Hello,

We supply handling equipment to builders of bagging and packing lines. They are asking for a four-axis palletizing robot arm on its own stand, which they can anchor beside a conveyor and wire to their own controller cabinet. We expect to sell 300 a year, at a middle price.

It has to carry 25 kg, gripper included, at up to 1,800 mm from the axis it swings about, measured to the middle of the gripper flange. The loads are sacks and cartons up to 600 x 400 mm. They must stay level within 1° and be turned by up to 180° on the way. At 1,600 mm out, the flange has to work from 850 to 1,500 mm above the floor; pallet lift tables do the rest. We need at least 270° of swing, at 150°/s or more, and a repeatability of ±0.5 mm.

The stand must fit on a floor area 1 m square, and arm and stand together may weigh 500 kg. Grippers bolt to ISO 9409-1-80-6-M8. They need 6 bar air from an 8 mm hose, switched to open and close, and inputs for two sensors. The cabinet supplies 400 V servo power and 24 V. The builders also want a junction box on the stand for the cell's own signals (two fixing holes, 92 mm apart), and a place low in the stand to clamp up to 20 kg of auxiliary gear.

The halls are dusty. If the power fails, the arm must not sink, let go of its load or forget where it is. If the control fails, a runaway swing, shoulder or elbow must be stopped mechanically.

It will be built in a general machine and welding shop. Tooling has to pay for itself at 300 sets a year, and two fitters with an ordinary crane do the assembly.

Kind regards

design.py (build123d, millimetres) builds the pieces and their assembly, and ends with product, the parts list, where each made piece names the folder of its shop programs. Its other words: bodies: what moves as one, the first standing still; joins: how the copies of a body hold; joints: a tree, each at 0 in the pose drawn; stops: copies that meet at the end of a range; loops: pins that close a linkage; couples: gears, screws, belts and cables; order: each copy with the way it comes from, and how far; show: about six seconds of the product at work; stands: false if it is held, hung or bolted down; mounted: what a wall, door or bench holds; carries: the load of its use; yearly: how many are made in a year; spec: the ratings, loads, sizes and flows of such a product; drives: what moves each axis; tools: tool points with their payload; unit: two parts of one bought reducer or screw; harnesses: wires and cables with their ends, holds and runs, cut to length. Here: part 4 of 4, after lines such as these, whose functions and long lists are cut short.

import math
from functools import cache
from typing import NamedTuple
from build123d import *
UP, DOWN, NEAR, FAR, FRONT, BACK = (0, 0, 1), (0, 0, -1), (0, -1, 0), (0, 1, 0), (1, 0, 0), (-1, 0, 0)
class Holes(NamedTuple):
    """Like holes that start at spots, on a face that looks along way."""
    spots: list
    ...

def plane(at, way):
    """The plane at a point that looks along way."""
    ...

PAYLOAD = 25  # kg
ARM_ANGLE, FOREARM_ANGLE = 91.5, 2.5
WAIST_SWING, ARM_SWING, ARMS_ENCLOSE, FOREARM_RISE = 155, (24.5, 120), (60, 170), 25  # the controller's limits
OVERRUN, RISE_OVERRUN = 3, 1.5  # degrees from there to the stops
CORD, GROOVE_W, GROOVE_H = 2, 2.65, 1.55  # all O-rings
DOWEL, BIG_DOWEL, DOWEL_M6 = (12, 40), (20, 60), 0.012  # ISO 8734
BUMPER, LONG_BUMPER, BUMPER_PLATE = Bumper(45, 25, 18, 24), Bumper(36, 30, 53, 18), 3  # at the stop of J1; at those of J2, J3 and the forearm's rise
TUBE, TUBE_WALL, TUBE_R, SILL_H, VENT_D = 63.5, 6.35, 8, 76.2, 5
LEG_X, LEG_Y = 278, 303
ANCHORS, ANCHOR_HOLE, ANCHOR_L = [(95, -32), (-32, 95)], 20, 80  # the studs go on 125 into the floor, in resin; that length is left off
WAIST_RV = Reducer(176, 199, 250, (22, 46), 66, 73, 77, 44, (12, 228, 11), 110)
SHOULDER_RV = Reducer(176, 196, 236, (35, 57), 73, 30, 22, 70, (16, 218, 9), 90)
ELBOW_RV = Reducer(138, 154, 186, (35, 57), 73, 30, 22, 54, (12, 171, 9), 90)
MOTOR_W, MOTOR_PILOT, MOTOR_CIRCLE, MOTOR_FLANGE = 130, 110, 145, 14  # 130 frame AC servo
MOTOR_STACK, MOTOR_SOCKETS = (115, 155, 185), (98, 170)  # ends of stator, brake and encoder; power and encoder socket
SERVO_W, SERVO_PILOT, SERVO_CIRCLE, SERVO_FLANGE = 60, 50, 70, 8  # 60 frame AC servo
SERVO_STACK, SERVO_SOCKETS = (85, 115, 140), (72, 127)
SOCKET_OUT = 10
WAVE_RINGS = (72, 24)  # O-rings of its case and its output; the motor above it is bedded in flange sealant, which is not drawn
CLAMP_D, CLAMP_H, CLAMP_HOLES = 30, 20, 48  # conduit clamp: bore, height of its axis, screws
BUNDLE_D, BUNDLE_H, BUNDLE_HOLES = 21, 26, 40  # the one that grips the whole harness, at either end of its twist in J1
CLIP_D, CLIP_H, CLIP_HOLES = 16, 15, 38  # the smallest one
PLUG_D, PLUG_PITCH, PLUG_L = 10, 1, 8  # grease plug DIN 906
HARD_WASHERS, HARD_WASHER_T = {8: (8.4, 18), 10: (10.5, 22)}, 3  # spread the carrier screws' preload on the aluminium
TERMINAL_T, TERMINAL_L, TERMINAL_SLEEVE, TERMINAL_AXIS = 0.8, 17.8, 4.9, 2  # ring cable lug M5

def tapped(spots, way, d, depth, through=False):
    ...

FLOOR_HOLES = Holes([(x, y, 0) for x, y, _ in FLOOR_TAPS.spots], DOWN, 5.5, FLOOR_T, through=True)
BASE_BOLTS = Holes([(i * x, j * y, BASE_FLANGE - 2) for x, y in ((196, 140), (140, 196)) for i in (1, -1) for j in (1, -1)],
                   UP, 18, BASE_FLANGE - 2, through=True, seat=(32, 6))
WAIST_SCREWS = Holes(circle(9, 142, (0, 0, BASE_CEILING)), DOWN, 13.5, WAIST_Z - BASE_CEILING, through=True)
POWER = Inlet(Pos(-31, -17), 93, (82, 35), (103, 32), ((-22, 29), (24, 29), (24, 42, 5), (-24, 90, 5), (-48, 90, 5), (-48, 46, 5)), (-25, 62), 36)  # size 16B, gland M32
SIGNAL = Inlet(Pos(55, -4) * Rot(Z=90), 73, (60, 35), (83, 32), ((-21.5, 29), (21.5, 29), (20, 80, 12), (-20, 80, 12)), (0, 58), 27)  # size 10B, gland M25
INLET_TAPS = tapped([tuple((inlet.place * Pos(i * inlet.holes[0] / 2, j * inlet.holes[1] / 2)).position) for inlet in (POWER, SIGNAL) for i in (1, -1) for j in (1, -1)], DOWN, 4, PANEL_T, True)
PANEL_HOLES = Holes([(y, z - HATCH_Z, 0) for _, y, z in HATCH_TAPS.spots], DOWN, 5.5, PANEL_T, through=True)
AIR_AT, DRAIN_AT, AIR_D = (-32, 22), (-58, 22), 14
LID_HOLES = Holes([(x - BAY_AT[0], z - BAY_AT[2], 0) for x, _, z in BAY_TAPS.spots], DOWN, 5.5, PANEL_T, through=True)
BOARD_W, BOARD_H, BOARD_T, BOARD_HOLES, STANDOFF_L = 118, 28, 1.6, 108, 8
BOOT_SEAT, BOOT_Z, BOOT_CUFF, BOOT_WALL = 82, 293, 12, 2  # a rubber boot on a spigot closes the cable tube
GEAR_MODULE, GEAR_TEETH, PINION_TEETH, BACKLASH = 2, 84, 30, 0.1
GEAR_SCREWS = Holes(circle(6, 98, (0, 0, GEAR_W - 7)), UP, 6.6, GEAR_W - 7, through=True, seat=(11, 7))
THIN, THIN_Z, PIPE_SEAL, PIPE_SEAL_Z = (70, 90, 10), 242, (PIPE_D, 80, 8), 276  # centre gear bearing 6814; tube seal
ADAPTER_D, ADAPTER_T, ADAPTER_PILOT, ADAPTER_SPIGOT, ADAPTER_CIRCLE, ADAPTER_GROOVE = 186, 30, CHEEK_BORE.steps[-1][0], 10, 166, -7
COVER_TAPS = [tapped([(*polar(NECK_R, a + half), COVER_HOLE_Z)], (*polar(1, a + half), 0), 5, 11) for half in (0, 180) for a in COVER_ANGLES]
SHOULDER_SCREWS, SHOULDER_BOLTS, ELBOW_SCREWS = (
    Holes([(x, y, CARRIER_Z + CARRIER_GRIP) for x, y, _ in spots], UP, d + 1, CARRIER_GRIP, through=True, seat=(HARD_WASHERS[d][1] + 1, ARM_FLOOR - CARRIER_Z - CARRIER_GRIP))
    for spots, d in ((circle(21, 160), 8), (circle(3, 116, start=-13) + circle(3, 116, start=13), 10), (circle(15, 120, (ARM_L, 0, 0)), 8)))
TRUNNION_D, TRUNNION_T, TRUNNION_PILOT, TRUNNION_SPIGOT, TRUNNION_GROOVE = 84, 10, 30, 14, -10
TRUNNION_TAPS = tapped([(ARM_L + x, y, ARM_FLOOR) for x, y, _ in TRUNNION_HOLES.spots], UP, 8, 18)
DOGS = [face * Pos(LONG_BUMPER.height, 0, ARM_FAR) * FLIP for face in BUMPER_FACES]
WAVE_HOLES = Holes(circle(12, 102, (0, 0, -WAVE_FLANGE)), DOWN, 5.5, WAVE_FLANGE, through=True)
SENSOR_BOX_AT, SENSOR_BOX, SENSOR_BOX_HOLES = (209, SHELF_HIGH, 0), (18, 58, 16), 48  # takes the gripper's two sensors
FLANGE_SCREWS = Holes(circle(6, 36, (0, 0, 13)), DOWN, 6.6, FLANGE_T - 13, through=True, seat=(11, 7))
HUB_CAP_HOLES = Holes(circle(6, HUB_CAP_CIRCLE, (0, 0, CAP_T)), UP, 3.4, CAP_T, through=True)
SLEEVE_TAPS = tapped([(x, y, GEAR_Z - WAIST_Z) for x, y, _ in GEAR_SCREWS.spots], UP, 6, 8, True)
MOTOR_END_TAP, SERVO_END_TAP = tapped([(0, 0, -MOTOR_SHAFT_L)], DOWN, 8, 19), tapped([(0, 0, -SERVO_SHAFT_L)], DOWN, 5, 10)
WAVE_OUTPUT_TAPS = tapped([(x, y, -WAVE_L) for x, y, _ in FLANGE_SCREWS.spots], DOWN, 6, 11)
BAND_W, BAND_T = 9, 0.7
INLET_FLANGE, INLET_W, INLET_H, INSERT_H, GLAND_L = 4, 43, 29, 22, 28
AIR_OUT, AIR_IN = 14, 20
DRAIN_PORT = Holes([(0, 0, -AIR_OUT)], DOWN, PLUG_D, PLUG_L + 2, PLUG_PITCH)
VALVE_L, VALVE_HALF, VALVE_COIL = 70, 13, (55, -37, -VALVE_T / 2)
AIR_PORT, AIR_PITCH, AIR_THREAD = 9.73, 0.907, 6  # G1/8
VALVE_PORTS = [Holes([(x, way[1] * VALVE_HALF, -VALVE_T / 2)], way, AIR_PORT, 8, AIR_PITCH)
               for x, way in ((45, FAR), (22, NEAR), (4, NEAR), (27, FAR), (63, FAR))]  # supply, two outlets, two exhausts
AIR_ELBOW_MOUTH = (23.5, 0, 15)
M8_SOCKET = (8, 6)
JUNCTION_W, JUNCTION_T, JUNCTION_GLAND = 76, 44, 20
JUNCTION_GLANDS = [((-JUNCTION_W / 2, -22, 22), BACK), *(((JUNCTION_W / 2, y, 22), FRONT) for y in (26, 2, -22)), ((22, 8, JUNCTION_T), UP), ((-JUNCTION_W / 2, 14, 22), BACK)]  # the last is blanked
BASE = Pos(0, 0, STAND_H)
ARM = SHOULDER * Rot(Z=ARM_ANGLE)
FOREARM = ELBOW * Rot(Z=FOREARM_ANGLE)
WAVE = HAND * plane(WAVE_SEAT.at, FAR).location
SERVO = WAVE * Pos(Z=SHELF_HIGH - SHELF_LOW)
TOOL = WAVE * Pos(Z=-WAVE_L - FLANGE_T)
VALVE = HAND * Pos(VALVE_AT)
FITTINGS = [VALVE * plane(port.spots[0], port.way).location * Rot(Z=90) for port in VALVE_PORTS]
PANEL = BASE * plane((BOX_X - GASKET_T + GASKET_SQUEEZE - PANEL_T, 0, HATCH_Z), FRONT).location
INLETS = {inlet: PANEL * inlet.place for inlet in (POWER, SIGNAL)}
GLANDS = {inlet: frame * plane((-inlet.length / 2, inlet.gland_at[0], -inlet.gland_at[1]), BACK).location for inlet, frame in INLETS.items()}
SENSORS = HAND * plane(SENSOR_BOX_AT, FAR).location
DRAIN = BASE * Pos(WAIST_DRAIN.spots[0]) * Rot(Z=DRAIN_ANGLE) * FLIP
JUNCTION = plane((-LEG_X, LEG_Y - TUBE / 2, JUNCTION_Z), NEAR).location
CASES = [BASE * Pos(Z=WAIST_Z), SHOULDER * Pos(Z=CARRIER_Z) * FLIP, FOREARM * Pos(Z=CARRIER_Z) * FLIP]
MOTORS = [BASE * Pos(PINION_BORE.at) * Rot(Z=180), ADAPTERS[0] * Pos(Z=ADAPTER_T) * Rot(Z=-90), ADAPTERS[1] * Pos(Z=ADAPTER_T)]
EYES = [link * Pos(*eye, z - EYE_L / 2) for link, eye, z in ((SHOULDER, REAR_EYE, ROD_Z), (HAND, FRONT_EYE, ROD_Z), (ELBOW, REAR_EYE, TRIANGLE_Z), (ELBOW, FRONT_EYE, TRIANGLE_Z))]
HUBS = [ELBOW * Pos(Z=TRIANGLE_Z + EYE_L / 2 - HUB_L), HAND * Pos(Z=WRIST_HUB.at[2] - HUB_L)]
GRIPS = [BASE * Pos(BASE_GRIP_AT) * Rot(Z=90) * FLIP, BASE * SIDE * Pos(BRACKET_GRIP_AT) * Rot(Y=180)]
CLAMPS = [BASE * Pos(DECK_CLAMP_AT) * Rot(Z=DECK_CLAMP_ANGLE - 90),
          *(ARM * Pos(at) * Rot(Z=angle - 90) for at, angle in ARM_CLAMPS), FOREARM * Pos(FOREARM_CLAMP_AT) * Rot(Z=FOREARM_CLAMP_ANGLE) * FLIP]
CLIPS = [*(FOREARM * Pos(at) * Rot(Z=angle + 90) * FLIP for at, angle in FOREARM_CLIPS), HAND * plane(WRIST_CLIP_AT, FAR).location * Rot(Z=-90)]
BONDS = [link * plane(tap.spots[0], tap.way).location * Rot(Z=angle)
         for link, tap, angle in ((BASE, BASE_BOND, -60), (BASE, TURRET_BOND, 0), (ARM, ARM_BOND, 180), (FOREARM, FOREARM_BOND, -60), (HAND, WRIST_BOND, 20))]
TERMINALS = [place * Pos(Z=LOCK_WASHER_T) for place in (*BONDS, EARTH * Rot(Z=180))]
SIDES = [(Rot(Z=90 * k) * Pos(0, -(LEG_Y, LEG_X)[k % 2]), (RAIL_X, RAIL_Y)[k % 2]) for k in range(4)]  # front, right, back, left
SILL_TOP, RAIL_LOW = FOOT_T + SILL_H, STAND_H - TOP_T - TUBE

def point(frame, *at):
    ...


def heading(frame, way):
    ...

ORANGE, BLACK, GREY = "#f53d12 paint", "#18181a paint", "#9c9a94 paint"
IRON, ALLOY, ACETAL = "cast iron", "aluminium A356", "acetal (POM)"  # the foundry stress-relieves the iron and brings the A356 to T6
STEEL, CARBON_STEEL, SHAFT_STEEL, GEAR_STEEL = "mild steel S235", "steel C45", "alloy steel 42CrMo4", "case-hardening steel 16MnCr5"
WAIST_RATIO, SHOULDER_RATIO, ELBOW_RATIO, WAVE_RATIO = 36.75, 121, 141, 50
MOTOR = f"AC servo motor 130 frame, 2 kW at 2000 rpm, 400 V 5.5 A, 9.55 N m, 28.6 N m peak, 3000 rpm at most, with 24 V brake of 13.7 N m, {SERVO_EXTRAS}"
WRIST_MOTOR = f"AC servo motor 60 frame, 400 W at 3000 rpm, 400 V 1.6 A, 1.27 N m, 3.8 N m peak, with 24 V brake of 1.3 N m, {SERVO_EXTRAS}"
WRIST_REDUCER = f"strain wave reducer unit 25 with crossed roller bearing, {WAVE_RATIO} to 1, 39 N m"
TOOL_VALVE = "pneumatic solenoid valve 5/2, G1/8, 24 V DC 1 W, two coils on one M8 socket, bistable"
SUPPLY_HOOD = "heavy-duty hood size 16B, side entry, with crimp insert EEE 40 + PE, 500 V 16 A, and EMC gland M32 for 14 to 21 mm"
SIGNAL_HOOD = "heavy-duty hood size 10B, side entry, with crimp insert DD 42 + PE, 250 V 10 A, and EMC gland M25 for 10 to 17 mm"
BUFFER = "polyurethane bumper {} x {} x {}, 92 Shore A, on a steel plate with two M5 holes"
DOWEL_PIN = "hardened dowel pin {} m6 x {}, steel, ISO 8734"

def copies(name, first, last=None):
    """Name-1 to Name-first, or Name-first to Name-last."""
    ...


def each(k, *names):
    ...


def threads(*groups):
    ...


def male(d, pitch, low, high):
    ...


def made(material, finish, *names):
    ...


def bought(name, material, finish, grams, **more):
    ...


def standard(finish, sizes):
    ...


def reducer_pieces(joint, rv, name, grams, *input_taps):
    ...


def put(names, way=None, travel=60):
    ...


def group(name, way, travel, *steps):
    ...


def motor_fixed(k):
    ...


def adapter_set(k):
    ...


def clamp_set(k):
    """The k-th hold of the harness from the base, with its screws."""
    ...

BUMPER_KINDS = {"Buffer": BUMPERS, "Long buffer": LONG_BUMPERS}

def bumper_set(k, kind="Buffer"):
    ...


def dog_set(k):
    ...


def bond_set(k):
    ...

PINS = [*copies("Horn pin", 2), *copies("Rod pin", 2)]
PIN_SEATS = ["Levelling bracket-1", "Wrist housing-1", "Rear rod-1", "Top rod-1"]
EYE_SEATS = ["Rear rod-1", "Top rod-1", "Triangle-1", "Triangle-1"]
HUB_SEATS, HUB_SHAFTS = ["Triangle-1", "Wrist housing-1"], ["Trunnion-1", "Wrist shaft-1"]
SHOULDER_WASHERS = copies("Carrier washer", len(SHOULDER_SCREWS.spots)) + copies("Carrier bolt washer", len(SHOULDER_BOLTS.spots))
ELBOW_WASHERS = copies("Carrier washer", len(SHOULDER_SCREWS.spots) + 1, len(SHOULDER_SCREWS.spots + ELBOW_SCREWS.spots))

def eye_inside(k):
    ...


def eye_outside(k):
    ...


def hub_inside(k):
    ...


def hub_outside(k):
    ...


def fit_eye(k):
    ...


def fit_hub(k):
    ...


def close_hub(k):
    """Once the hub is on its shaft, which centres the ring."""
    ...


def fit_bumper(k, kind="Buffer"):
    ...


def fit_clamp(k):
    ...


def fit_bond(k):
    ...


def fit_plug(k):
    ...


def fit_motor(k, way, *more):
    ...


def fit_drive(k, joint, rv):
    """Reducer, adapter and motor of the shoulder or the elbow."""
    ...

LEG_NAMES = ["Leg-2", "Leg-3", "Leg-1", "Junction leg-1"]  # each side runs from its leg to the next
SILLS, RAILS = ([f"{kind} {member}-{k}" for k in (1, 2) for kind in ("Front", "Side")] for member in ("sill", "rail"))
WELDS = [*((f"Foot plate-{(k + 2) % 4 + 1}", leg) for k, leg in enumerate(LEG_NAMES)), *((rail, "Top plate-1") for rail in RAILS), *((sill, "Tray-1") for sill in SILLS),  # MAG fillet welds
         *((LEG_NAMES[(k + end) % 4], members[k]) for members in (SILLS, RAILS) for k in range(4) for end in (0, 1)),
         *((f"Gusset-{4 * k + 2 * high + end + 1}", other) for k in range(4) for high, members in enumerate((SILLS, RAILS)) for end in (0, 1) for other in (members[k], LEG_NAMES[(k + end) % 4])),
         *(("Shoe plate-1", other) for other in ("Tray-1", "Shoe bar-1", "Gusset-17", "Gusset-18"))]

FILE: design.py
PRESSED = [*zip(PINS, PIN_SEATS), ("Wrist shaft-1", "Forearm-1"), ("Cable tube-1", "Base-1"), ("Tube seal-1", "Turret-1"), ("Tube boot-1", "Turret-1"), ("Gear bearing inner-1", "Waist reducer input-1"),
           *((pin, "Top plate-1") for pin in copies("Base dowel", 2)), *((pin, "Upper arm-1") for pin in copies("Dog dowel", len(DOGS)) + copies("Shoulder dog dowel", 2)),
           *((part, seat) for k, seat in enumerate(EYE_SEATS, 1) for part in eye_outside(k)[2:]), *((part, seat) for k, seat in enumerate(HUB_SEATS, 1) for part in hub_outside(k)[:3])]
SNAPPED = [*zip(copies("Eye cap", 4), EYE_SEATS),
           ("Supply hood-1", "Inlet housing-1"), ("Signal hood-1", "Signal housing-1")]


def hinge(name, on, moves, frame, axis, **more):
    return {"name": name, "type": "hinge", "on": on, "moves": moves, "at": point(frame), "axis": list(axis), **more}


LEAN, BEND = ARM_ANGLE - 90, 180 - ARM_ANGLE + FOREARM_ANGLE
RANGES = {"J1 waist": [-WAIST_SWING, WAIST_SWING], "J2 shoulder": [ARM_ANGLE - a for a in ARM_SWING[::-1]], "J3 elbow": [a - BEND for a in ARMS_ENCLOSE]}
STOPS = {"J1 waist": (OVERRUN, "Turret-1", "Buffer", (1, 2)), "J2 shoulder": (OVERRUN, "Turret-1", "Long buffer", (4, 2)),
         "J3 elbow": (OVERRUN, "Forearm-1", "Long buffer", (7, 6))}  # with the bumpers at either end

# ---- Wiring. The controller stands in a cabinet of its own; one screened cable comes to the power inlet, another to the signal inlet.
#   400 V 3-phase from one servo drive an axis (J1 to J3 5.5 A, 17 A for under a second; J4 1.6 A, 5 A peak): power inlet, that motor's cores U, V, W and PE;
#     the drive, behind the cabinet's breaker, limits the current and trips on overload or on the winding thermistor, which the encoder reports
#   24 V 1 A from each drive's brake output: power inlet, that motor's pair of brake cores; without current the brakes hold
#   5 V 0.15 A and RS-485 from each drive's encoder input: signal inlet, the twisted pairs of that motor's encoder cable
#   3.6 V from the fused cell on the battery board: the third pair of each encoder cable, which keeps the count of turns while the mains is off;
#     the cell is changed through its own cover with the controller on, so no zero is lost
#   24 V 0.04 A from two controller outputs to the tool valve, which sends air at 6 bar to one of two outlets and stays as it is without current, so the gripper keeps its load as long as it has air
#   24 V 0.1 A to the sensor box at the wrist, and two controller inputs from it
#   Earth: each inlet's leading PE contact is joined to its earthing frame. The frames' terminals, PE1 and on, take the motors' earth cores and a wire each to the
#     connector plate and the five links, on bare seats; their clamps, S1 to S4, take the screens.
#     At the encoders the screens lie all round on the plugs' shells; a power plug's shell is one with its leading PE contact
#   The stop buttons at the cabinet, the pendant and the fence, the last by way of the junction box, take the torque off all drives and drop the brakes.
#   To bear J1's twist the motors' cores are single, fine-stranded and PTFE-insulated; outside the base they run in sleeves or conduit. The encoders' cables are screened.

MOTOR_FRAMES = [*((motor, MOTOR_W, MOTOR_SOCKETS) for motor in MOTORS), (SERVO, SERVO_W, SERVO_SOCKETS)]
PLUG_EXITS = [NEAR, BACK, heading(FOREARM, NEAR), FAR]
POWER_CORES = [("U", "brown"), ("V", "black"), ("W", "grey"), ("PE", "green-yellow"), ("BRAKE+", "red"), ("BRAKE-", "blue")]
ENCODER_CORES = [("5V", "red"), ("0V", "black"), ("DATA+", "blue"), ("DATA-", "violet"), ("BAT", "orange"), ("BAT-", "white")]
COMMON_NETS = {"PE": "PE", "BAT-": "GND"}

def net(axis, core):
    return COMMON_NETS.get(core, f"J{axis}_{core}")


def motor_ends(axis):
    frame, w, sockets = MOTOR_FRAMES[axis - 1]
    name, k, power = ("Motor", axis, "M17 7") if axis < 4 else ("Wrist motor", 1, "M12 power 6")
    return {f"J{axis} {kind}": {"on": f"{name} {part}-{k}", "by": plug, "at": point(frame, w / 2 + SOCKET_OUT, 0, z), "out": heading(frame, FRONT), "exit": list(PLUG_EXITS[axis - 1])}
            for kind, part, plug, z in zip(("power", "encoder"), ("stator", "encoder"), (power, "M12 8"), sockets)}


def motor_wires(axis):
    """Phases on contacts 1 to 12 and brakes on 33 to 40 of the power inlet, with those between left empty."""
    size, amps = (0.75, 5.5) if axis < 4 else (0.5, 1.6)
    contacts = (*range(3 * axis - 2, 3 * axis + 1), f"PE{axis}", 31 + 2 * axis, 32 + 2 * axis)
    return [[net(axis, core), f"inlet.{a}", f"J{axis} power.{b}", f"{size} mm2 {colour} PTFE flex 600 V", load]
            for (core, colour), a, b, load in zip(POWER_CORES, contacts, (1, 2, 3, "PE", 4, 5), (amps, amps, amps, 0, 1, 1))]


def encoder_cable(axis):
    """Six contacts of the signal inlet for each encoder."""
    loads = (0.15, 0.15, 0.02, 0.02, 0.001, 0.001)
    return {"kind": "6x0.14 screened robot cable, PTFE cores in twisted pairs", "d": 4.6, "from": "signal", "to": f"J{axis} encoder",
            "cores": [*([net(axis, core), str(6 * axis - 6 + k), str(k), colour, load] for k, ((core, colour), load) in enumerate(zip(ENCODER_CORES, loads), 1)),
                      ["PE", f"S{axis}", "shell", "screen", 0]]}


def clamp_hold(k):
    frame, height = [(frame, height) for frames, height in ((GRIPS, BUNDLE_H), (CLAMPS, CLAMP_H), (CLIPS, CLIP_H)) for frame in frames][k - 1]
    return {"by": clamp_set(k)[0], "at": point(frame, 0, 0, height), "along": heading(frame, FAR)}


def earth_end(k, on):
    frame = TERMINALS[k - 1]
    return {"on": on, "drawn": f"Earth terminal-{k}", "by": "ring M5", "at": point(frame, TERMINAL_L, 0, TERMINAL_AXIS), "out": heading(frame, FRONT), "row": heading(frame, UP)}


def covered(cover, *via):
    return {"via": list(via), "cover": cover}


def gland_end(k):
    gland, out = JUNCTION_GLANDS[k]
    return {"on": "Junction box-1", "by": "lead", "at": point(JUNCTION * plane(gland, out).location, 0, 0, JUNCTION_GLAND), "out": heading(JUNCTION, out)}


CELL_LEADS = {"fence": ("control cable", 10, -70, 8), "infeed": ("sensor cable", 5, 10, 9), "pallet": ("sensor cable", 5, 110, 11),
              "conveyor": ("control cable", 12, 60, 11)}  # with their places on the back rail
HOLDS = ["base", "bracket", "deck", "arm low", "arm high", "elbow", "forearm back", "forearm front", "wrist"]
EARTHED = ["base", "turret", "upper arm", "forearm", "wrist"]
CONDUIT = "conduit 23"
HARNESSES = [
    {"name": "Arm", "after": "Conduit clamp-3",  # it is fed down through boot and tube, and its crimped contacts are then clicked into the inlets
     "ends": {"inlet": {"on": "Connector plate-1", "drawn": "Inlet housing-1", "by": "heavy-duty 40", "amps": 16, "at": point(INLETS[POWER], 0, 0, INSERT_H), "out": list(FRONT), "fitted_in_place": True},
              "signal": {"on": "Connector plate-1", "drawn": "Signal housing-1", "by": "heavy-duty 42", "amps": 10, "at": point(INLETS[SIGNAL], 0, 0, INSERT_H), "out": list(FRONT), "fitted_in_place": True},
              "battery": {"board": "Battery board-1", "ref": "J1"},
              "earth": earth_end(len(TERMINALS), "Earth stud-1"),
              **{f"{link} earth": earth_end(k, f"Earth screw-{k}") for k, link in enumerate(EARTHED, 1)},
              "air": {"on": "Air bulkhead-1", "by": "fitting", "at": point(PANEL, *AIR_AT, AIR_IN), "out": list(FRONT)},
              **{name: end for axis in range(1, 5) for name, end in motor_ends(axis).items()},
              "valve": {"on": "Tool valve coil-1", "by": "M8 3", "at": point(VALVE, *VALVE_COIL), "out": list(DOWN)},
              "sensors": {"on": "Sensor box-1", "by": "M8 4", "at": point(SENSORS, 0, 0, SENSOR_BOX[2] + M8_SOCKET[1]), "out": list(UP), "exit": list(FAR)},
              "valve air": {"on": "Air elbow-1", "by": "fitting", "at": point(FITTINGS[0], *AIR_ELBOW_MOUTH), "out": heading(FITTINGS[0], FRONT)}},
     "holds": {**{name: clamp_hold(k) for k, name in enumerate(HOLDS, 1)}, "fork": {"at": [-175, 0, 682], "along": list(FRONT)}},
     "runs": [["inlet", 100, "fork"], ["signal", 115, "fork"], ["air", 115, "fork"], ["inlet", 95, "earth"], ["inlet", 250, [-225, -10, 700], [-205, 45, 692], [-160, 90, 692], [-125, 92, 700], "base earth"],
              covered("sleeve", "signal", 420, [-190, 70, 685], [-120, 125, 680], [-40, 120, 670], [15, 130, 690], "battery"),
              ["bracket", 310, [-30, 5, 1115], [-62, 10, 1050], [-75, 0, 940], "turret earth"], ["elbow", 95, "forearm earth"], ["wrist", 62, "wrist earth"],
              covered("shrink", "arm low", 235, point(ARM, 240, 0, 135), point(ARM, 270, 0, 60), "upper arm earth"),
              # The cores lie untied in the greased braid. Their loop in the base takes 20 degrees of J1 each way; the rest is twist, which the 330 mm on its axis would bear alone
              covered("braid", "fork", 40, "base", 720, [-75, 15, 680], [-30, 70, 676], [35, 95, 674], [90, 60, 676], [78, 5, 684], [28, -5, 706], [0, 0, 760], [0, 0, 930], "bracket"),
              covered("sleeve", "bracket", 230, [-25, 15, 1112], [-65, 30, 1070], "J1 power"), ["bracket", 190, [-25, 10, 1118], "J1 encoder"],
              covered("sleeve", "bracket", 370, [5, 30, 1140], [80, 150, 1205], "J2 power"), ["bracket", 435, [0, 35, 1140], [70, 215, 1195], "J2 encoder"],
              covered("braid", "bracket", 385, [-42, 0, 1121], [-84, 0, 1075], [-80, -15, 1015], [-72, -60, 975], [-62, -100, 935], "deck"),
              covered(CONDUIT, "deck", 500, [45, -190, 960], [115, -195, 1040], [170, -180, 1135], "arm low", 381, "arm high"),
              covered(CONDUIT, "arm high", 990, [195, -200, 1713], [247, -250, 1774], [305, -265, 1844], [328, -255, 1922], [301, -215, 2004], [233, -140, 2074], [170, -70, 2105],
                      [175, 10, 2075], [215, 55, 2005], [262, 65, 1925], "elbow"),
              covered("sleeve", "elbow", 295, [345, 85, 1770], [305, 135, 1705], "J3 power"), ["elbow", 345, [345, 95, 1770], [300, 182, 1700], "J3 encoder"],
              covered("spiral", "elbow", 290, [365, 70, 1810], [460, 65, 1803], "forearm back", 160, "forearm front"),
              covered("sleeve", "forearm front", 445, [795, 60, 1800], [853, 65, 1745], [916, 70, 1712], [965, 70, 1728], [1006, 62, 1772], "wrist"),
              covered("sleeve", "wrist", 190, [1170, 75, 1825], "J4 power"), ["wrist", 220, [1165, 75, 1850], "J4 encoder"],
              ["wrist", 225, [1215, 30, 1800], "valve"], ["wrist", 145, "sensors"], ["wrist", 300, [1170, 85, 1840], [1240, 60, 1915], "valve air"]],
     "wires": [*(wire for axis in range(1, 5) for wire in motor_wires(axis)), ["PE", "inlet.PE5", "earth.1", "2.5 mm2 green-yellow"],
               *(["PE", f"inlet.PE{k}", f"{link} earth.1", "1.5 mm2 green-yellow flex"] for k, link in enumerate(EARTHED, 6)),
               *([net(axis, core), f"battery.{2 * axis - 1 + k}", f"signal.{6 * axis - 1 + k}", f"AWG24 {colour}", 0.001] for axis in range(1, 5) for k, (core, colour) in enumerate(ENCODER_CORES[4:]))],
     "cables": [*(encoder_cable(axis) for axis in range(1, 5)),
                {"kind": "3x0.14 robot cable", "d": 3.5, "from": "signal", "to": "valve",
                 "cores": [["GRIP", "29", "1", "brown", 0.04], ["VALVE_0V", "30", "3", "blue", 0.04], ["RELEASE", "31", "4", "black", 0.04]]},
                {"kind": "4x0.14 robot cable", "d": 3.9, "from": "signal", "to": "sensors",
                 "cores": [["TOOL_24V", "36", "1", "brown", 0.1], ["TOOL_IN2", "37", "2", "white", 0.01], ["TOOL_0V", "38", "3", "blue", 0.1], ["TOOL_IN1", "39", "4", "black", 0.01]]},
                {"kind": "black PU hose", "d": 8, "from": "air", "to": "valve air"}]},
    {"name": "Drain", "after": "@connector plate",
     "ends": {"sump": {"on": "Drain elbow-1", "by": "fitting", "at": point(DRAIN, *AIR_ELBOW_MOUTH), "out": heading(DRAIN, FRONT)},
              "outlet": {"on": "Drain bulkhead-1", "by": "fitting", "at": point(PANEL, *DRAIN_AT, AIR_IN), "out": list(FRONT)}},
     "runs": [["sump", 280, [-75, -92, 720], [-125, -85, 696], [-190, -66, 697], "outlet"]],
     "cables": [{"kind": "black PU hose", "d": 8, "from": "sump", "to": "outlet"}]},
    {"name": "Supply",  # both cables are ready-made, with a core for each contact that their inlet uses; the glands take their screens
     "ends": {"hood": {"on": "Supply hood-1", "drawn": "Supply gland-1", "by": "heavy-duty 40", "amps": 16, "at": point(GLANDS[POWER], 0, 0, GLAND_L), "out": heading(GLANDS[POWER], UP)},
              "signal hood": {"on": "Signal hood-1", "drawn": "Signal gland-1", "by": "heavy-duty 42", "amps": 10, "at": point(GLANDS[SIGNAL], 0, 0, GLAND_L), "out": heading(GLANDS[SIGNAL], UP)},
              "box": gland_end(0), "cabinet": {"by": "open", "at": [-225, -480, 17], "out": [-0.3, 0.6, 0.75]}},
     "holds": {"leg": {"tie": "Leg-2", "at": [-LEG_X - TUBE / 2 - 10, -LEG_Y - TUBE / 2 - 10, 270], "along": [0.12, -0.12, -1]}},
     "runs": [["hood", 500, [-348, -170, 650], [-345, -225, 610], [-340, -270, 540], [-330, -315, 420], "leg", 310, [-285, -385, 130], "cabinet"],
              ["signal hood", 625, [-340, 10, 555], [-335, -150, 520], [-330, -290, 420], "leg"], ["box", 665, [-375, 200, 300], [-350, -50, 290], [-335, -270, 320], "leg"]],
     "cables": [{"kind": "screened robot power cable 600 V", "d": 20, "from": "hood", "to": "cabinet", "amps": 5.5},
                {"kind": "screened robot signal cable, twisted pairs", "d": 13, "from": "signal hood", "to": "cabinet", "amps": 0.2}, {"kind": "control cable", "d": 8, "from": "box", "to": "cabinet", "amps": 0.6}]},
    {"name": "Cell",
     "ends": {**{name: gland_end(k) for k, name in enumerate(CELL_LEADS, 1)}, "cell": {"by": "open", "at": [205, 480, 11], "out": [0.4, -0.9, 0.1]}},
     "holds": {**{f"{name} rail": {"by": "tape", "on": "Front rail-2", "at": [x, LEG_Y, RAIL_LOW - drop], "along": list(FRONT)} for name, (_, _, x, drop) in CELL_LEADS.items()},
               **{name: {"by": "tape", "on": "Leg-1", "at": [LEG_X - 12, LEG_Y + TUBE / 2 + 11, z], "along": list(DOWN)} for name, z in (("leg high", 420), ("leg low", 140))}},
     "runs": [["fence", 890, [-185, 225, 320], [-170, 220, 190], [-160, 218, 110], [-125, 218, 80], [-92, 220, 130], [-100, 240, 300], [-130, 285, 490], "fence rail"],
              ["infeed", 480, [-182, 255, 305], [-140, 258, 265], [-68, 262, 343], [-40, 295, 510], "infeed rail"],
              ["pallet", 610, [-170, 265, 270], [-85, 272, 215], [-5, 275, 280], [55, 295, 490], "pallet rail"],
              ["conveyor", 1090, [-225, 165, 365], [-178, 150, 335], [-172, 148, 250], [-168, 145, 138], [-158, 142, 62], [-132, 140, 36], [-102, 143, 78], [-78, 150, 199], [-76, 175, 400], [-45, 250, 515], "conveyor rail"],
              covered("ties", "fence rail", 80, "infeed rail", 50, "conveyor rail", 50, "pallet rail", 255, [215, 338, 530], "leg high", 280, "leg low", 255, [245, 350, 65], [200, 385, 30], [190, 435, 13], "cell")],
     "cables": [{"kind": kind, "d": d, "from": name, "to": "cell", "amps": 0.2} for name, (kind, d, *_) in CELL_LEADS.items()]},
]

# The arm is built, wired, closed and tested by itself; it is then lifted onto its stand by the eye bolt in its forearm
ARM_ORDER = [
    put("Turret-1"), put("Tube seal-1", DOWN, 130), fit_plug(1),
    *group("Waist reducer", DOWN, 150, put(each(1, "Waist reducer case", "Waist reducer carrier", "Waist reducer input")), put("Centre gear-1", UP),
           put(copies("Gear screw", len(GEAR_SCREWS.spots)), UP), put(each(1, "Gear bearing inner", "Gear bearing outer"), UP), put("Waist case ring-1", UP, 90), put("Waist face ring-1", DOWN)),
    put(copies("Waist case screw", WAIST_RV.screws[0]), DOWN, 80), put("Neck cover-1", FAR, 200), put("Neck cover-2", NEAR, 200),
    *(put(f"Cover screw-{k}", taps.way) for k, taps in enumerate(COVER_TAPS, 1)),
    {"group": "boot", "steps": [put("Tube boot-1"), put("Boot clip-1", UP, 120)]}, {"put": ["@boot"], "path": [[0, 0, 15], [0, -200, 0]]},
    *group("bracket", NEAR, 200, put("Levelling bracket-1"), put("Horn pin-1", FAR, 160), *fit_clamp(2)), put(copies("Bracket foot screw", 3), DOWN, 140), put(copies("Bracket lug screw", 2), FAR, 80),
    *group("base", DOWN, 150, put("Base-1"), *group("waist stop", UP, 80, put("Stop block-1"), *fit_bumper(1), *fit_bumper(2)), put("Stop screw-1", DOWN, 100), put("Drain elbow-1", DOWN, 130), *fit_clamp(1)),
    put(copies("Waist carrier screw", len(WAIST_SCREWS.spots)), DOWN, 160), put("Cable tube-1", DOWN, 300),
    *fit_motor(1, UP, put("Pinion-1", DOWN), put("End washer-5", DOWN), put("Pinion screw-1", DOWN)),
    *fit_drive(2, "Shoulder", SHOULDER_RV),
    *group("upper arm", NEAR, 150, put("Upper arm-1"), fit_plug(5), fit_plug(6), put(copies("Dog dowel", len(DOGS)), FAR),
           *(step for k in range(1, len(DOGS) + 1) for step in group(f"dog {k}", FAR, 60, put(f"Stop dog-{k}"), *fit_bumper(k + 5, "Long buffer"))), put(copies("Dog screw", 2 * len(DOGS)), FAR, 90),
           put(copies("Shoulder dog dowel", 2), FAR), *group("shoulder dog", FAR, 60, put("Shoulder dog-1"), *(step for k in range(1, 5) for step in fit_bumper(k, "Long buffer"))),
           put(copies("Shoulder dog screw", 4), FAR, 130)),
    put(SHOULDER_WASHERS, NEAR), put(copies("Shoulder carrier screw", len(SHOULDER_SCREWS.spots)) + copies("Shoulder carrier bolt", len(SHOULDER_BOLTS.spots)), NEAR, 100),
    *group("forearm", FAR, 220, put("Forearm-1"), put("Wrist shaft-1", FAR, 150), put("Stop stud-1", NEAR, 100), put("Stud screw-1", FAR), *fit_drive(3, "Elbow", ELBOW_RV),
           put("Seal sleeve-1", NEAR), *fit_clamp(6), *fit_clamp(7), *fit_clamp(8)),
    put(ELBOW_WASHERS, NEAR), put(copies("Elbow carrier screw", len(ELBOW_SCREWS.spots)), NEAR, 100),
    *group("trunnion", NEAR, 60, put("Trunnion-1"), put("Trunnion ring-1", FAR)), put(copies("Trunnion screw", len(TRUNNION_TAPS.spots)), NEAR, 120),
    *group("wrist", NEAR, 250,
           put("Wrist housing-1"), *fit_hub(2), put("Horn pin-2", FAR, 150),
           *group("valve", FRONT, 80, put(each(1, "Tool valve", "Tool valve coil")), put(copies("Silencer", 2), UP), put("Air elbow-1", UP), put(copies("Air outlet", 2), DOWN)), put(copies("Valve screw", 2), FAR),
           put("Wrist case ring-1", DOWN), put(each(1, "Wrist reducer case", "Wrist reducer flexspline", "Wrist reducer wave generator"), DOWN), put(copies("Wrist case screw", len(WAVE_HOLES.spots)), DOWN),
           *group("wrist motor", UP, 280, put(each(1, "Wrist motor stator", "Wrist motor rotor", "Wrist motor brake", "Wrist motor encoder")), put("Wrist motor key-1", FRONT)),
           put(copies("Wrist motor screw", 4), UP, 250), put("Wave generator screw-1", DOWN), put("Flange ring-1", DOWN), put("Tool flange-1", DOWN), put(copies("Flange screw", len(FLANGE_SCREWS.spots)), DOWN),
           put("Sensor box-1", FRONT), put(copies("Sensor box screw", 2), UP), *fit_clamp(9)),
    *close_hub(2), put(copies("Eye spacer", 2), NEAR),
    *(step for k, rod_name in ((1, "Rear rod"), (2, "Top rod")) for step in
      group(rod_name, NEAR, 80, put(f"{rod_name}-1"), *fit_eye(k), put(f"Rod pin-{k}", FAR, 90), put(f"Eye spacer-{k + 2}", NEAR))),
    *group("triangle", NEAR, 80, put("Triangle-1"), *fit_bumper(5, "Long buffer"), *fit_hub(1)), *close_hub(1), *fit_eye(3), *fit_eye(4),  # the rods' pins stand loose in its eyes until the bearings are drawn in
    put(copies("End washer", 4), NEAR), put(copies("Eye screw", 4), NEAR), put(copies("Eye cap", 4) + copies("Hub cap", 2), NEAR), put(copies("Cap screw", 2 * len(HUB_CAP_HOLES.spots)), NEAR),
    *fit_clamp(3), *fit_clamp(4), put("Gasket-1", BACK), put("Cell gasket-1", FAR), *fit_clamp(5), *(step for k in range(1, len(BONDS) + 1) for step in fit_bond(k)),
    *group("connector plate", BACK, 80,
           put("Connector plate-1"), put(each(1, "Inlet housing", "Signal housing"), BACK), put(copies("Inlet screw", len(INLET_TAPS.spots)), BACK),
           put(each(1, "Air bulkhead", "Drain bulkhead"), BACK), put(copies("Bulkhead nut", 2), FRONT), fit_plug(2),
           put("Earth stud-1", BACK), *(put(name, FRONT) for name in (*bond_set(len(TERMINALS))[:2], "Earth nut-1"))),
    put(copies("Plate screw", len(PANEL_HOLES.spots)), BACK),
    *group("cell cover", FAR, 60, put("Cell cover-1"), put(copies("Standoff", 2), NEAR), put(copies("Standoff screw", 2), FAR), put("Battery board-1", NEAR), put(copies("Board screw", 2), NEAR)),
    put(copies("Cell cover screw", len(LID_HOLES.spots)), FAR),
    put("Floor gasket-1", DOWN), put("Floor cover-1", DOWN), put(copies("Floor screw", len(FLOOR_HOLES.spots)), DOWN),
]

product = {
    "name": "Four-axis palletizing robot, 1800 mm, 25 kg, on its stand",
    "yearly": 300,
    "pieces": {
        **made(STEEL, BLACK, "Leg", "Junction leg", "Front sill", "Side sill", "Front rail", "Side rail", "Gusset", "Top plate"),
        **made(STEEL, GREY, "Foot plate", "Tray", "Shoe bar"),
        **made(STEEL, "dark grey paint", "Shoe plate"),
        **made(STEEL, ORANGE, "Stop block", "Stop dog", "Shoulder dog", "Connector plate", "Cell cover", "Floor cover", "Neck cover"),
        **made(IRON, ORANGE, "Base", "Turret", "Levelling bracket"),
        **made(ALLOY, ORANGE, "Upper arm", "Forearm", "Triangle", "Rear rod", "Top rod", "Wrist housing"),
        **made(SHAFT_STEEL, "blackened steel", "Rod pin", "Horn pin", "Wrist shaft"),
        **made(SHAFT_STEEL, ORANGE, "Trunnion", "Stop stud"),
        **made(CARBON_STEEL, "blackened steel", "Eye spacer", "Seal sleeve", "Cup spacer", "End washer", "Hub washer", "Motor adapter", "Tool flange", "Cable tube"),
        **made(GEAR_STEEL, "ground steel", "Centre gear", "Pinion"),
        **made(CARBON_STEEL, "ground steel", "Preload ring"),
        **made(ACETAL, "black plastic", "Eye cap", "Hub cap"),
        **made("rubber NBR", "black rubber", "Gasket", "Cell gasket", "Floor gasket"),
        **made("FR4", "green plastic", "Battery board"),
        **standard("zinc steel", {"Anchor stud": f"ROD M16x{ANCHOR_L}", "Anchor washer": "ISO7089 M16", "Anchor nut": "ISO4032 M16", "Junction screw": "ISO4762 M5x12",
                                  "Inlet screw": "ISO4762 M4x8", "Earth stud": "ISO4762 M5x16", "Earth nut": "ISO7040 M5", "Earth screw": "ISO4762 M5x10", "Floor screw": "ISO7380 M5x12",
                                  "Standoff screw": "ISO4762 M3x8", "Board screw": "ISO4762 M3x5"}),
        **standard("blackened steel", {
            "Base washer": "ISO7089 M16", "Base bolt": "ISO4762 M16x45", "Stop screw": "ISO4762 M8x25", "Plate screw": "ISO4762 M5x14", "Cell cover screw": "ISO4762 M5x14",
            "Waist case screw": "ISO4762 M10x40", "Waist carrier screw": "ISO4762 M12x35", "Dog screw": "ISO4762 M12x75", "Buffer screw": "ISO7380 M5x10", "Cap screw": "ISO7380 M3x8",
            "Gear screw": "ISO4762 M6x16", "Pinion screw": "ISO7380 M8x25", "Stud screw": "ISO4762 M8x25", "Motor screw": "ISO4762 M8x25", "Adapter screw": "ISO4762 M8x25",
            "Input gear screw": "ISO4762 M8x40", "Shoulder case screw": "ISO4762 M8x35", "Elbow case screw": "ISO4762 M8x40", "Eye screw": "ISO7380 M8x20", "Hub screw": "ISO7380 M8x20",
            "Wrist motor screw": "ISO4762 M5x16", "Wave generator screw": "ISO4762 M5x12", "Wrist case screw": "ISO4762 M5x40", "Flange screw": "ISO4762 M6x25",
            "Valve screw": "ISO4762 M4x30", "Sensor box screw": "ISO4762 M4x12", "Clamp screw": "ISO4762 M5x16", "Bracket lug screw": "ISO4762 M8x45",
            "Shoulder dog screw": "ISO4762 M12x110", "Long buffer screw": "ISO7380 M5x10"}),
        **standard(ORANGE, {"Cover screw": "ISO7380 M5x10", "Bracket foot screw": "ISO4762 M12x35", "Shoulder carrier screw": "ISO4762 M8x45", "Shoulder carrier bolt": "ISO4762 M10x45",
                            "Elbow carrier screw": "ISO4762 M8x45", "Trunnion screw": "ISO4762 M8x25"}),
        **{name: {"bought": f"ORING {d}x{CORD}", "material": "rubber NBR"} for name, d in
           (("Waist face ring", WAIST_RV.ring_d), ("Arm face ring", SHOULDER_RV.ring_d), ("Motor ring", MOTOR_PILOT), ("Wrist case ring", WAVE_RINGS[0]), ("Flange ring", WAVE_RINGS[1]),
            ("Adapter ring", ADAPTER_PILOT - 2 * CORD), ("Trunnion ring", TRUNNION_PILOT - 2 * CORD))},
        **reducer_pieces("Waist", WAIST_RV, f"hollow two-stage cycloidal reducer of the 100C class, {WAIST_RATIO} to 1, 980 N m", (7500, 11000, 1000), SLEEVE_TAPS),
        **reducer_pieces("Shoulder", SHOULDER_RV, f"two-stage cycloidal reducer of the 110E class, {SHOULDER_RATIO} to 1, 1078 N m", (6500, 10600, 300)),
        **reducer_pieces("Elbow", ELBOW_RV, f"two-stage cycloidal reducer of the 60N class, {ELBOW_RATIO} to 1, 600 N m", (3400, 5300, 300)),
        "Motor stator": bought(MOTOR, "steel", "black paint", 5400),
        "Motor rotor": bought(MOTOR, "steel", "bright steel", 2400, threads=threads(MOTOR_END_TAP)),
        "Motor brake": bought(MOTOR, "steel", "black paint", 1400),
        "Motor encoder": bought(MOTOR, "aluminium", "black paint", 300),
        "Motor key": bought("parallel key DIN6885 A 6 x 6 x 40, steel C45", "steel C45", "bright steel", 11),
        "Wrist motor stator": bought(WRIST_MOTOR, "aluminium", "aluminium", 1000),
        "Wrist motor rotor": bought(WRIST_MOTOR, "steel", "bright steel", 350, threads=threads(SERVO_END_TAP)),
        "Wrist motor brake": bought(WRIST_MOTOR, "steel", "black paint", 350),
        "Wrist motor encoder": bought(WRIST_MOTOR, "aluminium", "black paint", 100),
        "Wrist motor key": bought("parallel key DIN6885 A 5 x 5 x 16, steel C45", "steel C45", "bright steel", 3),
        "Wrist reducer case": bought(WRIST_REDUCER, "cast iron", ORANGE, 1100),
        "Wrist reducer flexspline": bought(WRIST_REDUCER, "alloy steel", "bright steel", 370, threads=threads(WAVE_OUTPUT_TAPS)),
        "Wrist reducer wave generator": bought(WRIST_REDUCER, "bearing steel", "bright steel", 130),
        "Eye bearing inner": {"bought": "BEARING 6005"},
        "Eye bearing outer": {"bought": "BEARING 6005"},
        "Gear bearing inner": bought("thin section ball bearing 6814, 70 x 90 x 10", "bearing steel 100Cr6", "ground steel", 65),
        "Gear bearing outer": bought("thin section ball bearing 6814, 70 x 90 x 10", "bearing steel 100Cr6", "ground steel", 70),
        "Hub bearing cone": bought("taper roller bearing 32006, 30 x 55 x 17", "bearing steel 100Cr6", "ground steel", 114),
        "Hub bearing cup": bought("taper roller bearing 32006, 30 x 55 x 17", "bearing steel 100Cr6", "ground steel", 56),
        "Eye circlip": bought("bore circlip DIN 472 47 x 1.75, groove 49.5 x 1.85", "spring steel", "blackened steel", 7, flexible=True),
        "Hub circlip": bought("bore circlip DIN 472 55 x 2, groove 58 x 2.15", "spring steel", "blackened steel", 10, flexible=True),
        "Tube seal": bought("rotary shaft seal 60 x 80 x 8, type A, nbr", "rubber", "black rubber", 39),
        "Hub seal": bought("rotary shaft seal 40 x 55 x 7, type A, nbr", "rubber", "black rubber", 16),
        "Grease plug": bought("screw plug DIN906 M10x1, steel, hexagon socket 5", STEEL, ORANGE, 4, threads=male(PLUG_D, PLUG_PITCH, 0, -PLUG_L)),
        **{name: bought(f"hardened washer {bore_d} x {d} x {HARD_WASHER_T}, 45 HRC", "hardened steel", ORANGE, grams)
           for name, (bore_d, d), grams in (("Carrier washer", HARD_WASHERS[8], 4.7), ("Carrier bolt washer", HARD_WASHERS[10], 6.9))},
        **{name: bought(DOWEL_PIN.format(*size), "hardened steel, 60 HRC", "ground steel", grams)
           for name, size, grams in (("Base dowel", DOWEL, 35.5), ("Dog dowel", DOWEL, 35.5), ("Shoulder dog dowel", BIG_DOWEL, 148))},
        "Buffer plate": bought(BUFFER.format(*BUMPER), "zinc steel", "zinc steel", 25),
        "Buffer pad": bought(BUFFER.format(*BUMPER), "polyurethane rubber", "black rubber", 17),
        "Long buffer plate": bought(BUFFER.format(*LONG_BUMPER), "zinc steel", "zinc steel", 24),
        "Long buffer pad": bought(BUFFER.format(*LONG_BUMPER), "polyurethane rubber", "#e0481c rubber", 55),
        "Tube boot": bought(f"conical rubber boot, {BOOT_SEAT} to {BUNDLE_D} mm, nbr", "rubber NBR", "black rubber", 42),
        "Boot clip": bought(f"worm-drive hose clip DIN 3017, 70 to 90 x {BAND_W}", "stainless steel", "blackened steel", 24),
        "Bundle clamp": bought(f"conduit clamp {BUNDLE_D} mm, polyamide, two M5 holes", "PA6", "black plastic", 30),
        "Conduit clamp": bought(f"conduit clamp {CLAMP_D} mm, polyamide, two M5 holes", "PA6", "black plastic", 30),
        "Conduit clip": bought(f"conduit clamp {CLIP_D} mm, polyamide, two M5 holes", "PA6", "black plastic", 18),
        "Inlet housing": bought("heavy-duty bulkhead housing size 16B with crimp insert EEE 40 + PE, 500 V 16 A, and earthing frame", "aluminium", "grey paint", 290),
        "Signal housing": bought("heavy-duty bulkhead housing size 10B with crimp insert DD 42 + PE, 250 V 10 A, and earthing frame", "aluminium", "grey paint", 220),
        "Supply hood": bought(SUPPLY_HOOD, "aluminium", "grey paint", 330),
        "Supply gland": bought(SUPPLY_HOOD, "brass", "blackened steel", 70),
        "Signal hood": bought(SIGNAL_HOOD, "aluminium", "grey paint", 230),
        "Signal gland": bought(SIGNAL_HOOD, "brass", "blackened steel", 45),
        "Air bulkhead": bought("push-in bulkhead union M14x1 for 8 mm tube, 10 bar", "brass", "nickel", 25, threads=male(AIR_D, 1, 0, AIR_IN)),
        "Drain bulkhead": bought("push-in bulkhead connector M14x1 for 8 mm tube, with a female port M10x1", "brass", "nickel", 32, threads=male(AIR_D, 1, 0, AIR_IN) + threads(DRAIN_PORT)),
        "Drain elbow": bought("push-in elbow M10x1, 8 mm tube, swivelling, 10 bar", "brass", "nickel", 14, threads=male(PLUG_D, PLUG_PITCH, 0, -AIR_THREAD)),
        "Bulkhead nut": bought("hex lock nut M14x1, 17 across flats", "brass", "nickel", 4, threads=threads(Holes([(0, 0, 4)], UP, AIR_D, 4, 1))),
        "Earth lock washer": bought("serrated lock washer DIN 6798 A 5.3", "spring steel", "zinc steel", 0.3),
        "Earth terminal": bought("insulated ring cable lug M5, DIN 46237, 1.5 to 2.5 mm2", "copper, tinned", "tin", 0.85),
        "Standoff": bought("hexagon standoff M3 x 8, female-female, 5.5 across flats, brass", "brass", "brass", 1.4, threads=threads(tapped([(0, 0, 0)], DOWN, 3, STANDOFF_L))),
        "Junction box": bought("junction box 76 x 76 x 44, IP65, 24 V, with terminals and six glands", "aluminium", GREY, 280),
        "Tool valve": bought(TOOL_VALVE, "aluminium", "white paint", 110, threads=threads(*VALVE_PORTS)),
        "Tool valve coil": bought(TOOL_VALVE, "PA6", "black plastic", 50),
        "Sensor box": bought("passive sensor box, two M8 ports and an M8 trunk socket, 24 V, IP67", "PA6", "black plastic", 25),
        **{name: bought(*sold, threads=male(AIR_PORT, AIR_PITCH, 0, -AIR_THREAD)) for name, *sold in
           (("Air elbow", "push-in elbow G1/8, 8 mm tube, swivelling, 10 bar", "brass", "#8c1c28 plastic", 14),
            ("Air outlet", "push-in pneumatic fitting G1/8, 8 mm tube, straight, 10 bar", "brass", "nickel", 17),
            ("Silencer", "flat sintered exhaust silencer G1/8", "brass", "brass", 6))},
    },
    "bodies": {
        "base": ["Base-1"],
        "turret": [*each(1, "Turret", "Waist reducer case", "Waist case ring", "Gear bearing outer", "Tube seal", "Levelling bracket", "Tube boot", "Boot clip", "Shoulder reducer case", "Shoulder case ring"),
                   *copies("Waist case screw", WAIST_RV.screws[0]), *copies("Shoulder case screw", SHOULDER_RV.screws[0]), *copies("Neck cover", 2), *copies("Cover screw", len(COVER_TAPS)),
                   *copies("Bracket foot screw", 3), *copies("Bracket lug screw", 2), "Grease plug-1", "Grease plug-3", *bond_set(2),
                   *motor_fixed(1), *motor_fixed(2), *adapter_set(1), *clamp_set(2), *clamp_set(3), *eye_inside(1)],
        "centre gear": [*each(1, "Waist reducer input", "Centre gear", "Gear bearing inner"), *copies("Gear screw", len(GEAR_SCREWS.spots))],
        "waist rotor": each(1, "Motor rotor", "Motor key", "Pinion", "Pinion screw") + ["End washer-5"],
        "shoulder rotor": ["Motor rotor-2", "Motor key-2", "Shoulder reducer input-1", "Input gear screw-1"],
        "upper arm": [*each(1, "Upper arm", "Shoulder reducer carrier", "Elbow reducer carrier", "Trunnion ring"), *copies("Arm face ring", 2), *copies("Shoulder carrier screw", len(SHOULDER_SCREWS.spots)),
                      *copies("Shoulder carrier bolt", len(SHOULDER_BOLTS.spots)), *copies("Elbow carrier screw", len(ELBOW_SCREWS.spots)), *copies("Trunnion screw", len(TRUNNION_TAPS.spots)),
                      *SHOULDER_WASHERS, *ELBOW_WASHERS, *(name for k in range(1, len(DOGS) + 1) for name in dog_set(k)), *copies("Grease plug", 5, 6),
                      "Shoulder dog-1", *copies("Shoulder dog dowel", 2), *copies("Shoulder dog screw", 4), *(name for k in range(1, 5) for name in bumper_set(k, "Long buffer")),
                      *clamp_set(4), *clamp_set(5), *bond_set(3), *hub_inside(1)],
        "elbow rotor": ["Motor rotor-3", "Motor key-3", "Elbow reducer input-1", "Input gear screw-2"],
        "forearm": [*each(1, "Forearm", "Elbow reducer case", "Elbow case ring", "Seal sleeve", "Stop stud", "Stud screw"), *copies("Elbow case screw", ELBOW_RV.screws[0]), "Grease plug-4",
                    *motor_fixed(3), *adapter_set(2), *clamp_set(6), *clamp_set(7), *clamp_set(8), *bond_set(4), *hub_inside(2)],
        "rear rod": ["Rear rod-1", *eye_outside(1), *eye_inside(3)],
        "triangle": ["Triangle-1", *hub_outside(1), *eye_outside(3), *eye_outside(4), *bumper_set(5, "Long buffer")],
        "top rod": ["Top rod-1", *eye_outside(2), *eye_inside(4)],
        "wrist": [*each(1, "Wrist housing", "Wrist motor stator", "Wrist motor brake", "Wrist motor encoder", "Wrist reducer case", "Wrist case ring"),
                  *each(1, "Tool valve", "Tool valve coil", "Air elbow", "Sensor box"), *copies("Air outlet", 2), *copies("Silencer", 2), *copies("Sensor box screw", 2),
                  *copies("Wrist motor screw", 4), *copies("Wrist case screw", len(WAVE_HOLES.spots)), *copies("Valve screw", 2), *clamp_set(9), *bond_set(5), *hub_outside(2), *eye_inside(2)],
        "wrist rotor": each(1, "Wrist motor rotor", "Wrist motor key", "Wrist reducer wave generator", "Wave generator screw"),
        "flange": ["Tool flange-1", "Flange ring-1", "Wrist reducer flexspline-1", *copies("Flange screw", len(FLANGE_SCREWS.spots))],
    },

    # Screws of links and drives are of class 12.9, the button heads 10.9; all are set with medium threadlocker, which is not listed as a join
    "joins": [*([a, b, "weld"] for a, b in WELDS), *([a, b, "press"] for a, b in PRESSED), *([a, b, "snap"] for a, b in SNAPPED),
              ["Boot clip-1", "Tube boot-1", "clamp"],
              *([*bumper_set(k, kind)[:2], "glue"] for kind, places in BUMPER_KINDS.items() for k in range(1, len(places) + 1))],  # the bumpers come with their pads bonded on
    "joints": [
        hinge("J1 waist", "base", "turret", CASES[0], UP, range=RANGES["J1 waist"]),
        # The controller also keeps the forearm between 62 below and 25 above level, which one range cannot say
        # Behind that upper limit the forearm's stud meets the triangle's bumper, 9.5 degrees short of the top rod's dead centre
        hinge("J2 shoulder", "turret", "upper arm", CASES[1], FAR, range=RANGES["J2 shoulder"], after={"J3 elbow": -8}),
        hinge("J3 elbow", "upper arm", "forearm", CASES[2], NEAR, range=RANGES["J3 elbow"], after={"J2 shoulder": LEAN + 55}),
        hinge("rear rod", "turret", "rear rod", EYES[0], FAR),
        hinge("triangle", "upper arm", "triangle", HUBS[0], NEAR),
        hinge("top rod", "triangle", "top rod", EYES[3], NEAR),
        hinge("wrist pivot", "forearm", "wrist", HUBS[1], NEAR),
        hinge("J4 flange", "wrist", "flange", WAVE, UP, range=[-360, 360]),
        hinge("centre gear", "turret", "centre gear", BASE * Pos(Z=THIN_Z), UP),
        hinge("waist rotor", "turret", "waist rotor", MOTORS[0], UP),
        hinge("shoulder rotor", "turret", "shoulder rotor", MOTORS[1], FAR),
        hinge("elbow rotor", "forearm", "elbow rotor", MOTORS[2], FAR),
        hinge("wrist rotor", "wrist", "wrist rotor", SERVO, UP),
    ],
    "stops": [{"joint": joint, "at": limit + side * past, "between": [f"{kind} pad-{k}", link]} for joint, (past, link, kind, pads) in STOPS.items() for limit, side, k in zip(RANGES[joint], (-1, 1), pads)],
    "loops": [{"between": ["rear rod", "triangle"], "at": point(EYES[2]), "axis": list(FAR)}, {"between": ["top rod", "wrist"], "at": point(EYES[1]), "axis": list(FAR)}],
    "couples": [
        {"follows": "centre gear", "drive": "J1 waist", "ratio": -WAIST_RATIO, "between": ["Waist reducer input-1", "Waist reducer carrier-1"], "unit": True},
        {"follows": "waist rotor", "drive": "centre gear", "ratio": -GEAR_TEETH / PINION_TEETH, "between": ["Pinion-1", "Centre gear-1"]},
        {"follows": "shoulder rotor", "drive": "J2 shoulder", "ratio": SHOULDER_RATIO, "between": ["Shoulder reducer input-1", "Shoulder reducer carrier-1"], "unit": True},
        {"follows": "elbow rotor", "drive": "J3 elbow", "ratio": ELBOW_RATIO, "between": ["Elbow reducer input-1", "Elbow reducer carrier-1"], "unit": True},
        {"follows": "wrist rotor", "drive": "J4 flange", "ratio": -WAVE_RATIO, "between": ["Wrist reducer wave generator-1", "Wrist reducer flexspline-1"], "unit": True},
    ],
    "drives": [  # the motor's torque, up to its rated speed, through its gearing at 85 %, or the reducer's rating where that is less
        {"joint": "J1 waist", "by": ["Motor stator-1", "Motor rotor-1"], "rated": 835, "peak": 2450, "speed": 175, "brake": True},
        {"joint": "J2 shoulder", "by": ["Motor stator-2", "Motor rotor-2"], "rated": 980, "peak": 2695, "speed": 135, "brake": True},
        {"joint": "J3 elbow", "by": ["Motor stator-3", "Motor rotor-3"], "rated": 600, "peak": 1500, "speed": 123, "brake": True},
        {"joint": "J4 flange", "by": ["Wrist motor stator-1", "Wrist motor rotor-1"], "rated": 39, "peak": 98, "speed": 300, "brake": True},
    ],
    "tools": [{"on": "Tool flange-1", "at": point(TOOL), "payload_kg": PAYLOAD}],
    "harnesses": HARNESSES,
    "order": [
        put(copies("Foot plate", 4)), put(LEG_NAMES, UP), *(put(names, UP, 700) for names in ("Tray-1", SILLS[::2], SILLS[1::2], "Shoe plate-1", copies("Gusset", 17, 18), "Shoe bar-1")),
        put(RAILS[::2], UP, 100), put(RAILS[1::2], UP, 100), *(put(copies("Gusset", 4 * k + 1, 4 * k + 4), heading(side, NEAR), 160) for k, (side, _) in enumerate(SIDES)), put("Top plate-1", UP),
        put(copies("Anchor stud", 8), UP, 100), put(copies("Anchor washer", 8), UP, 100), put(copies("Anchor nut", 8), UP, 100), put("Junction box-1", NEAR), put(copies("Junction screw", 2), NEAR),
        put(copies("Base dowel", 2), UP), *group("arm", UP, 100, *ARM_ORDER),
        *({"put": [f"{name}-{k}" for k, (_, y, _) in enumerate(BASE_BOLTS.spots, 1) if side * y > 0], "path": [[0, 0, 60], [0, side * 200, 0]]}
          for name in ("Base washer", "Base bolt") for side in (1, -1)),
        put(each(1, "Supply hood", "Supply gland"), BACK), put(each(1, "Signal hood", "Signal gland"), BACK),
    ],
    "show": [
        {"move": {"J1 waist": -50, "J2 shoulder": 40, "J3 elbow": -5, "J4 flange": -90}, "seconds": 1.3},
        {"move": {"J2 shoulder": 5, "J3 elbow": 5}, "seconds": 0.8},
        {"move": {"J1 waist": 110, "J2 shoulder": -10, "J3 elbow": -5, "J4 flange": 180}, "seconds": 1.5},
        {"move": {"J2 shoulder": 58, "J3 elbow": 30}, "seconds": 1.1},
        {"move": {"J2 shoulder": 15, "J3 elbow": 20}, "seconds": 0.8},
        {"move": {"J1 waist": 0, "J2 shoulder": 0, "J3 elbow": 0, "J4 flange": 0}, "seconds": 1.2},
    ],
    "stands": False,
    "mounted": copies("Anchor stud", 8) + copies("Foot plate", 4),
    "carries": [{"on": ["Tool flange-1"], "newtons": round(9.81 * PAYLOAD)}],
    "spec": {"grams": 256000 + 170000,  # the arm, and an estimate for the stand
             "volts": 400, "mates": [["Tool flange-1", "PCD 80"]],
             "flows": [{"of": "air", "bar": 6, "in": point(PANEL, *AIR_AT, 2 - AIR_OUT), "out": point(FITTINGS[1], 0, 0, 19), "bore": 4}]},
}
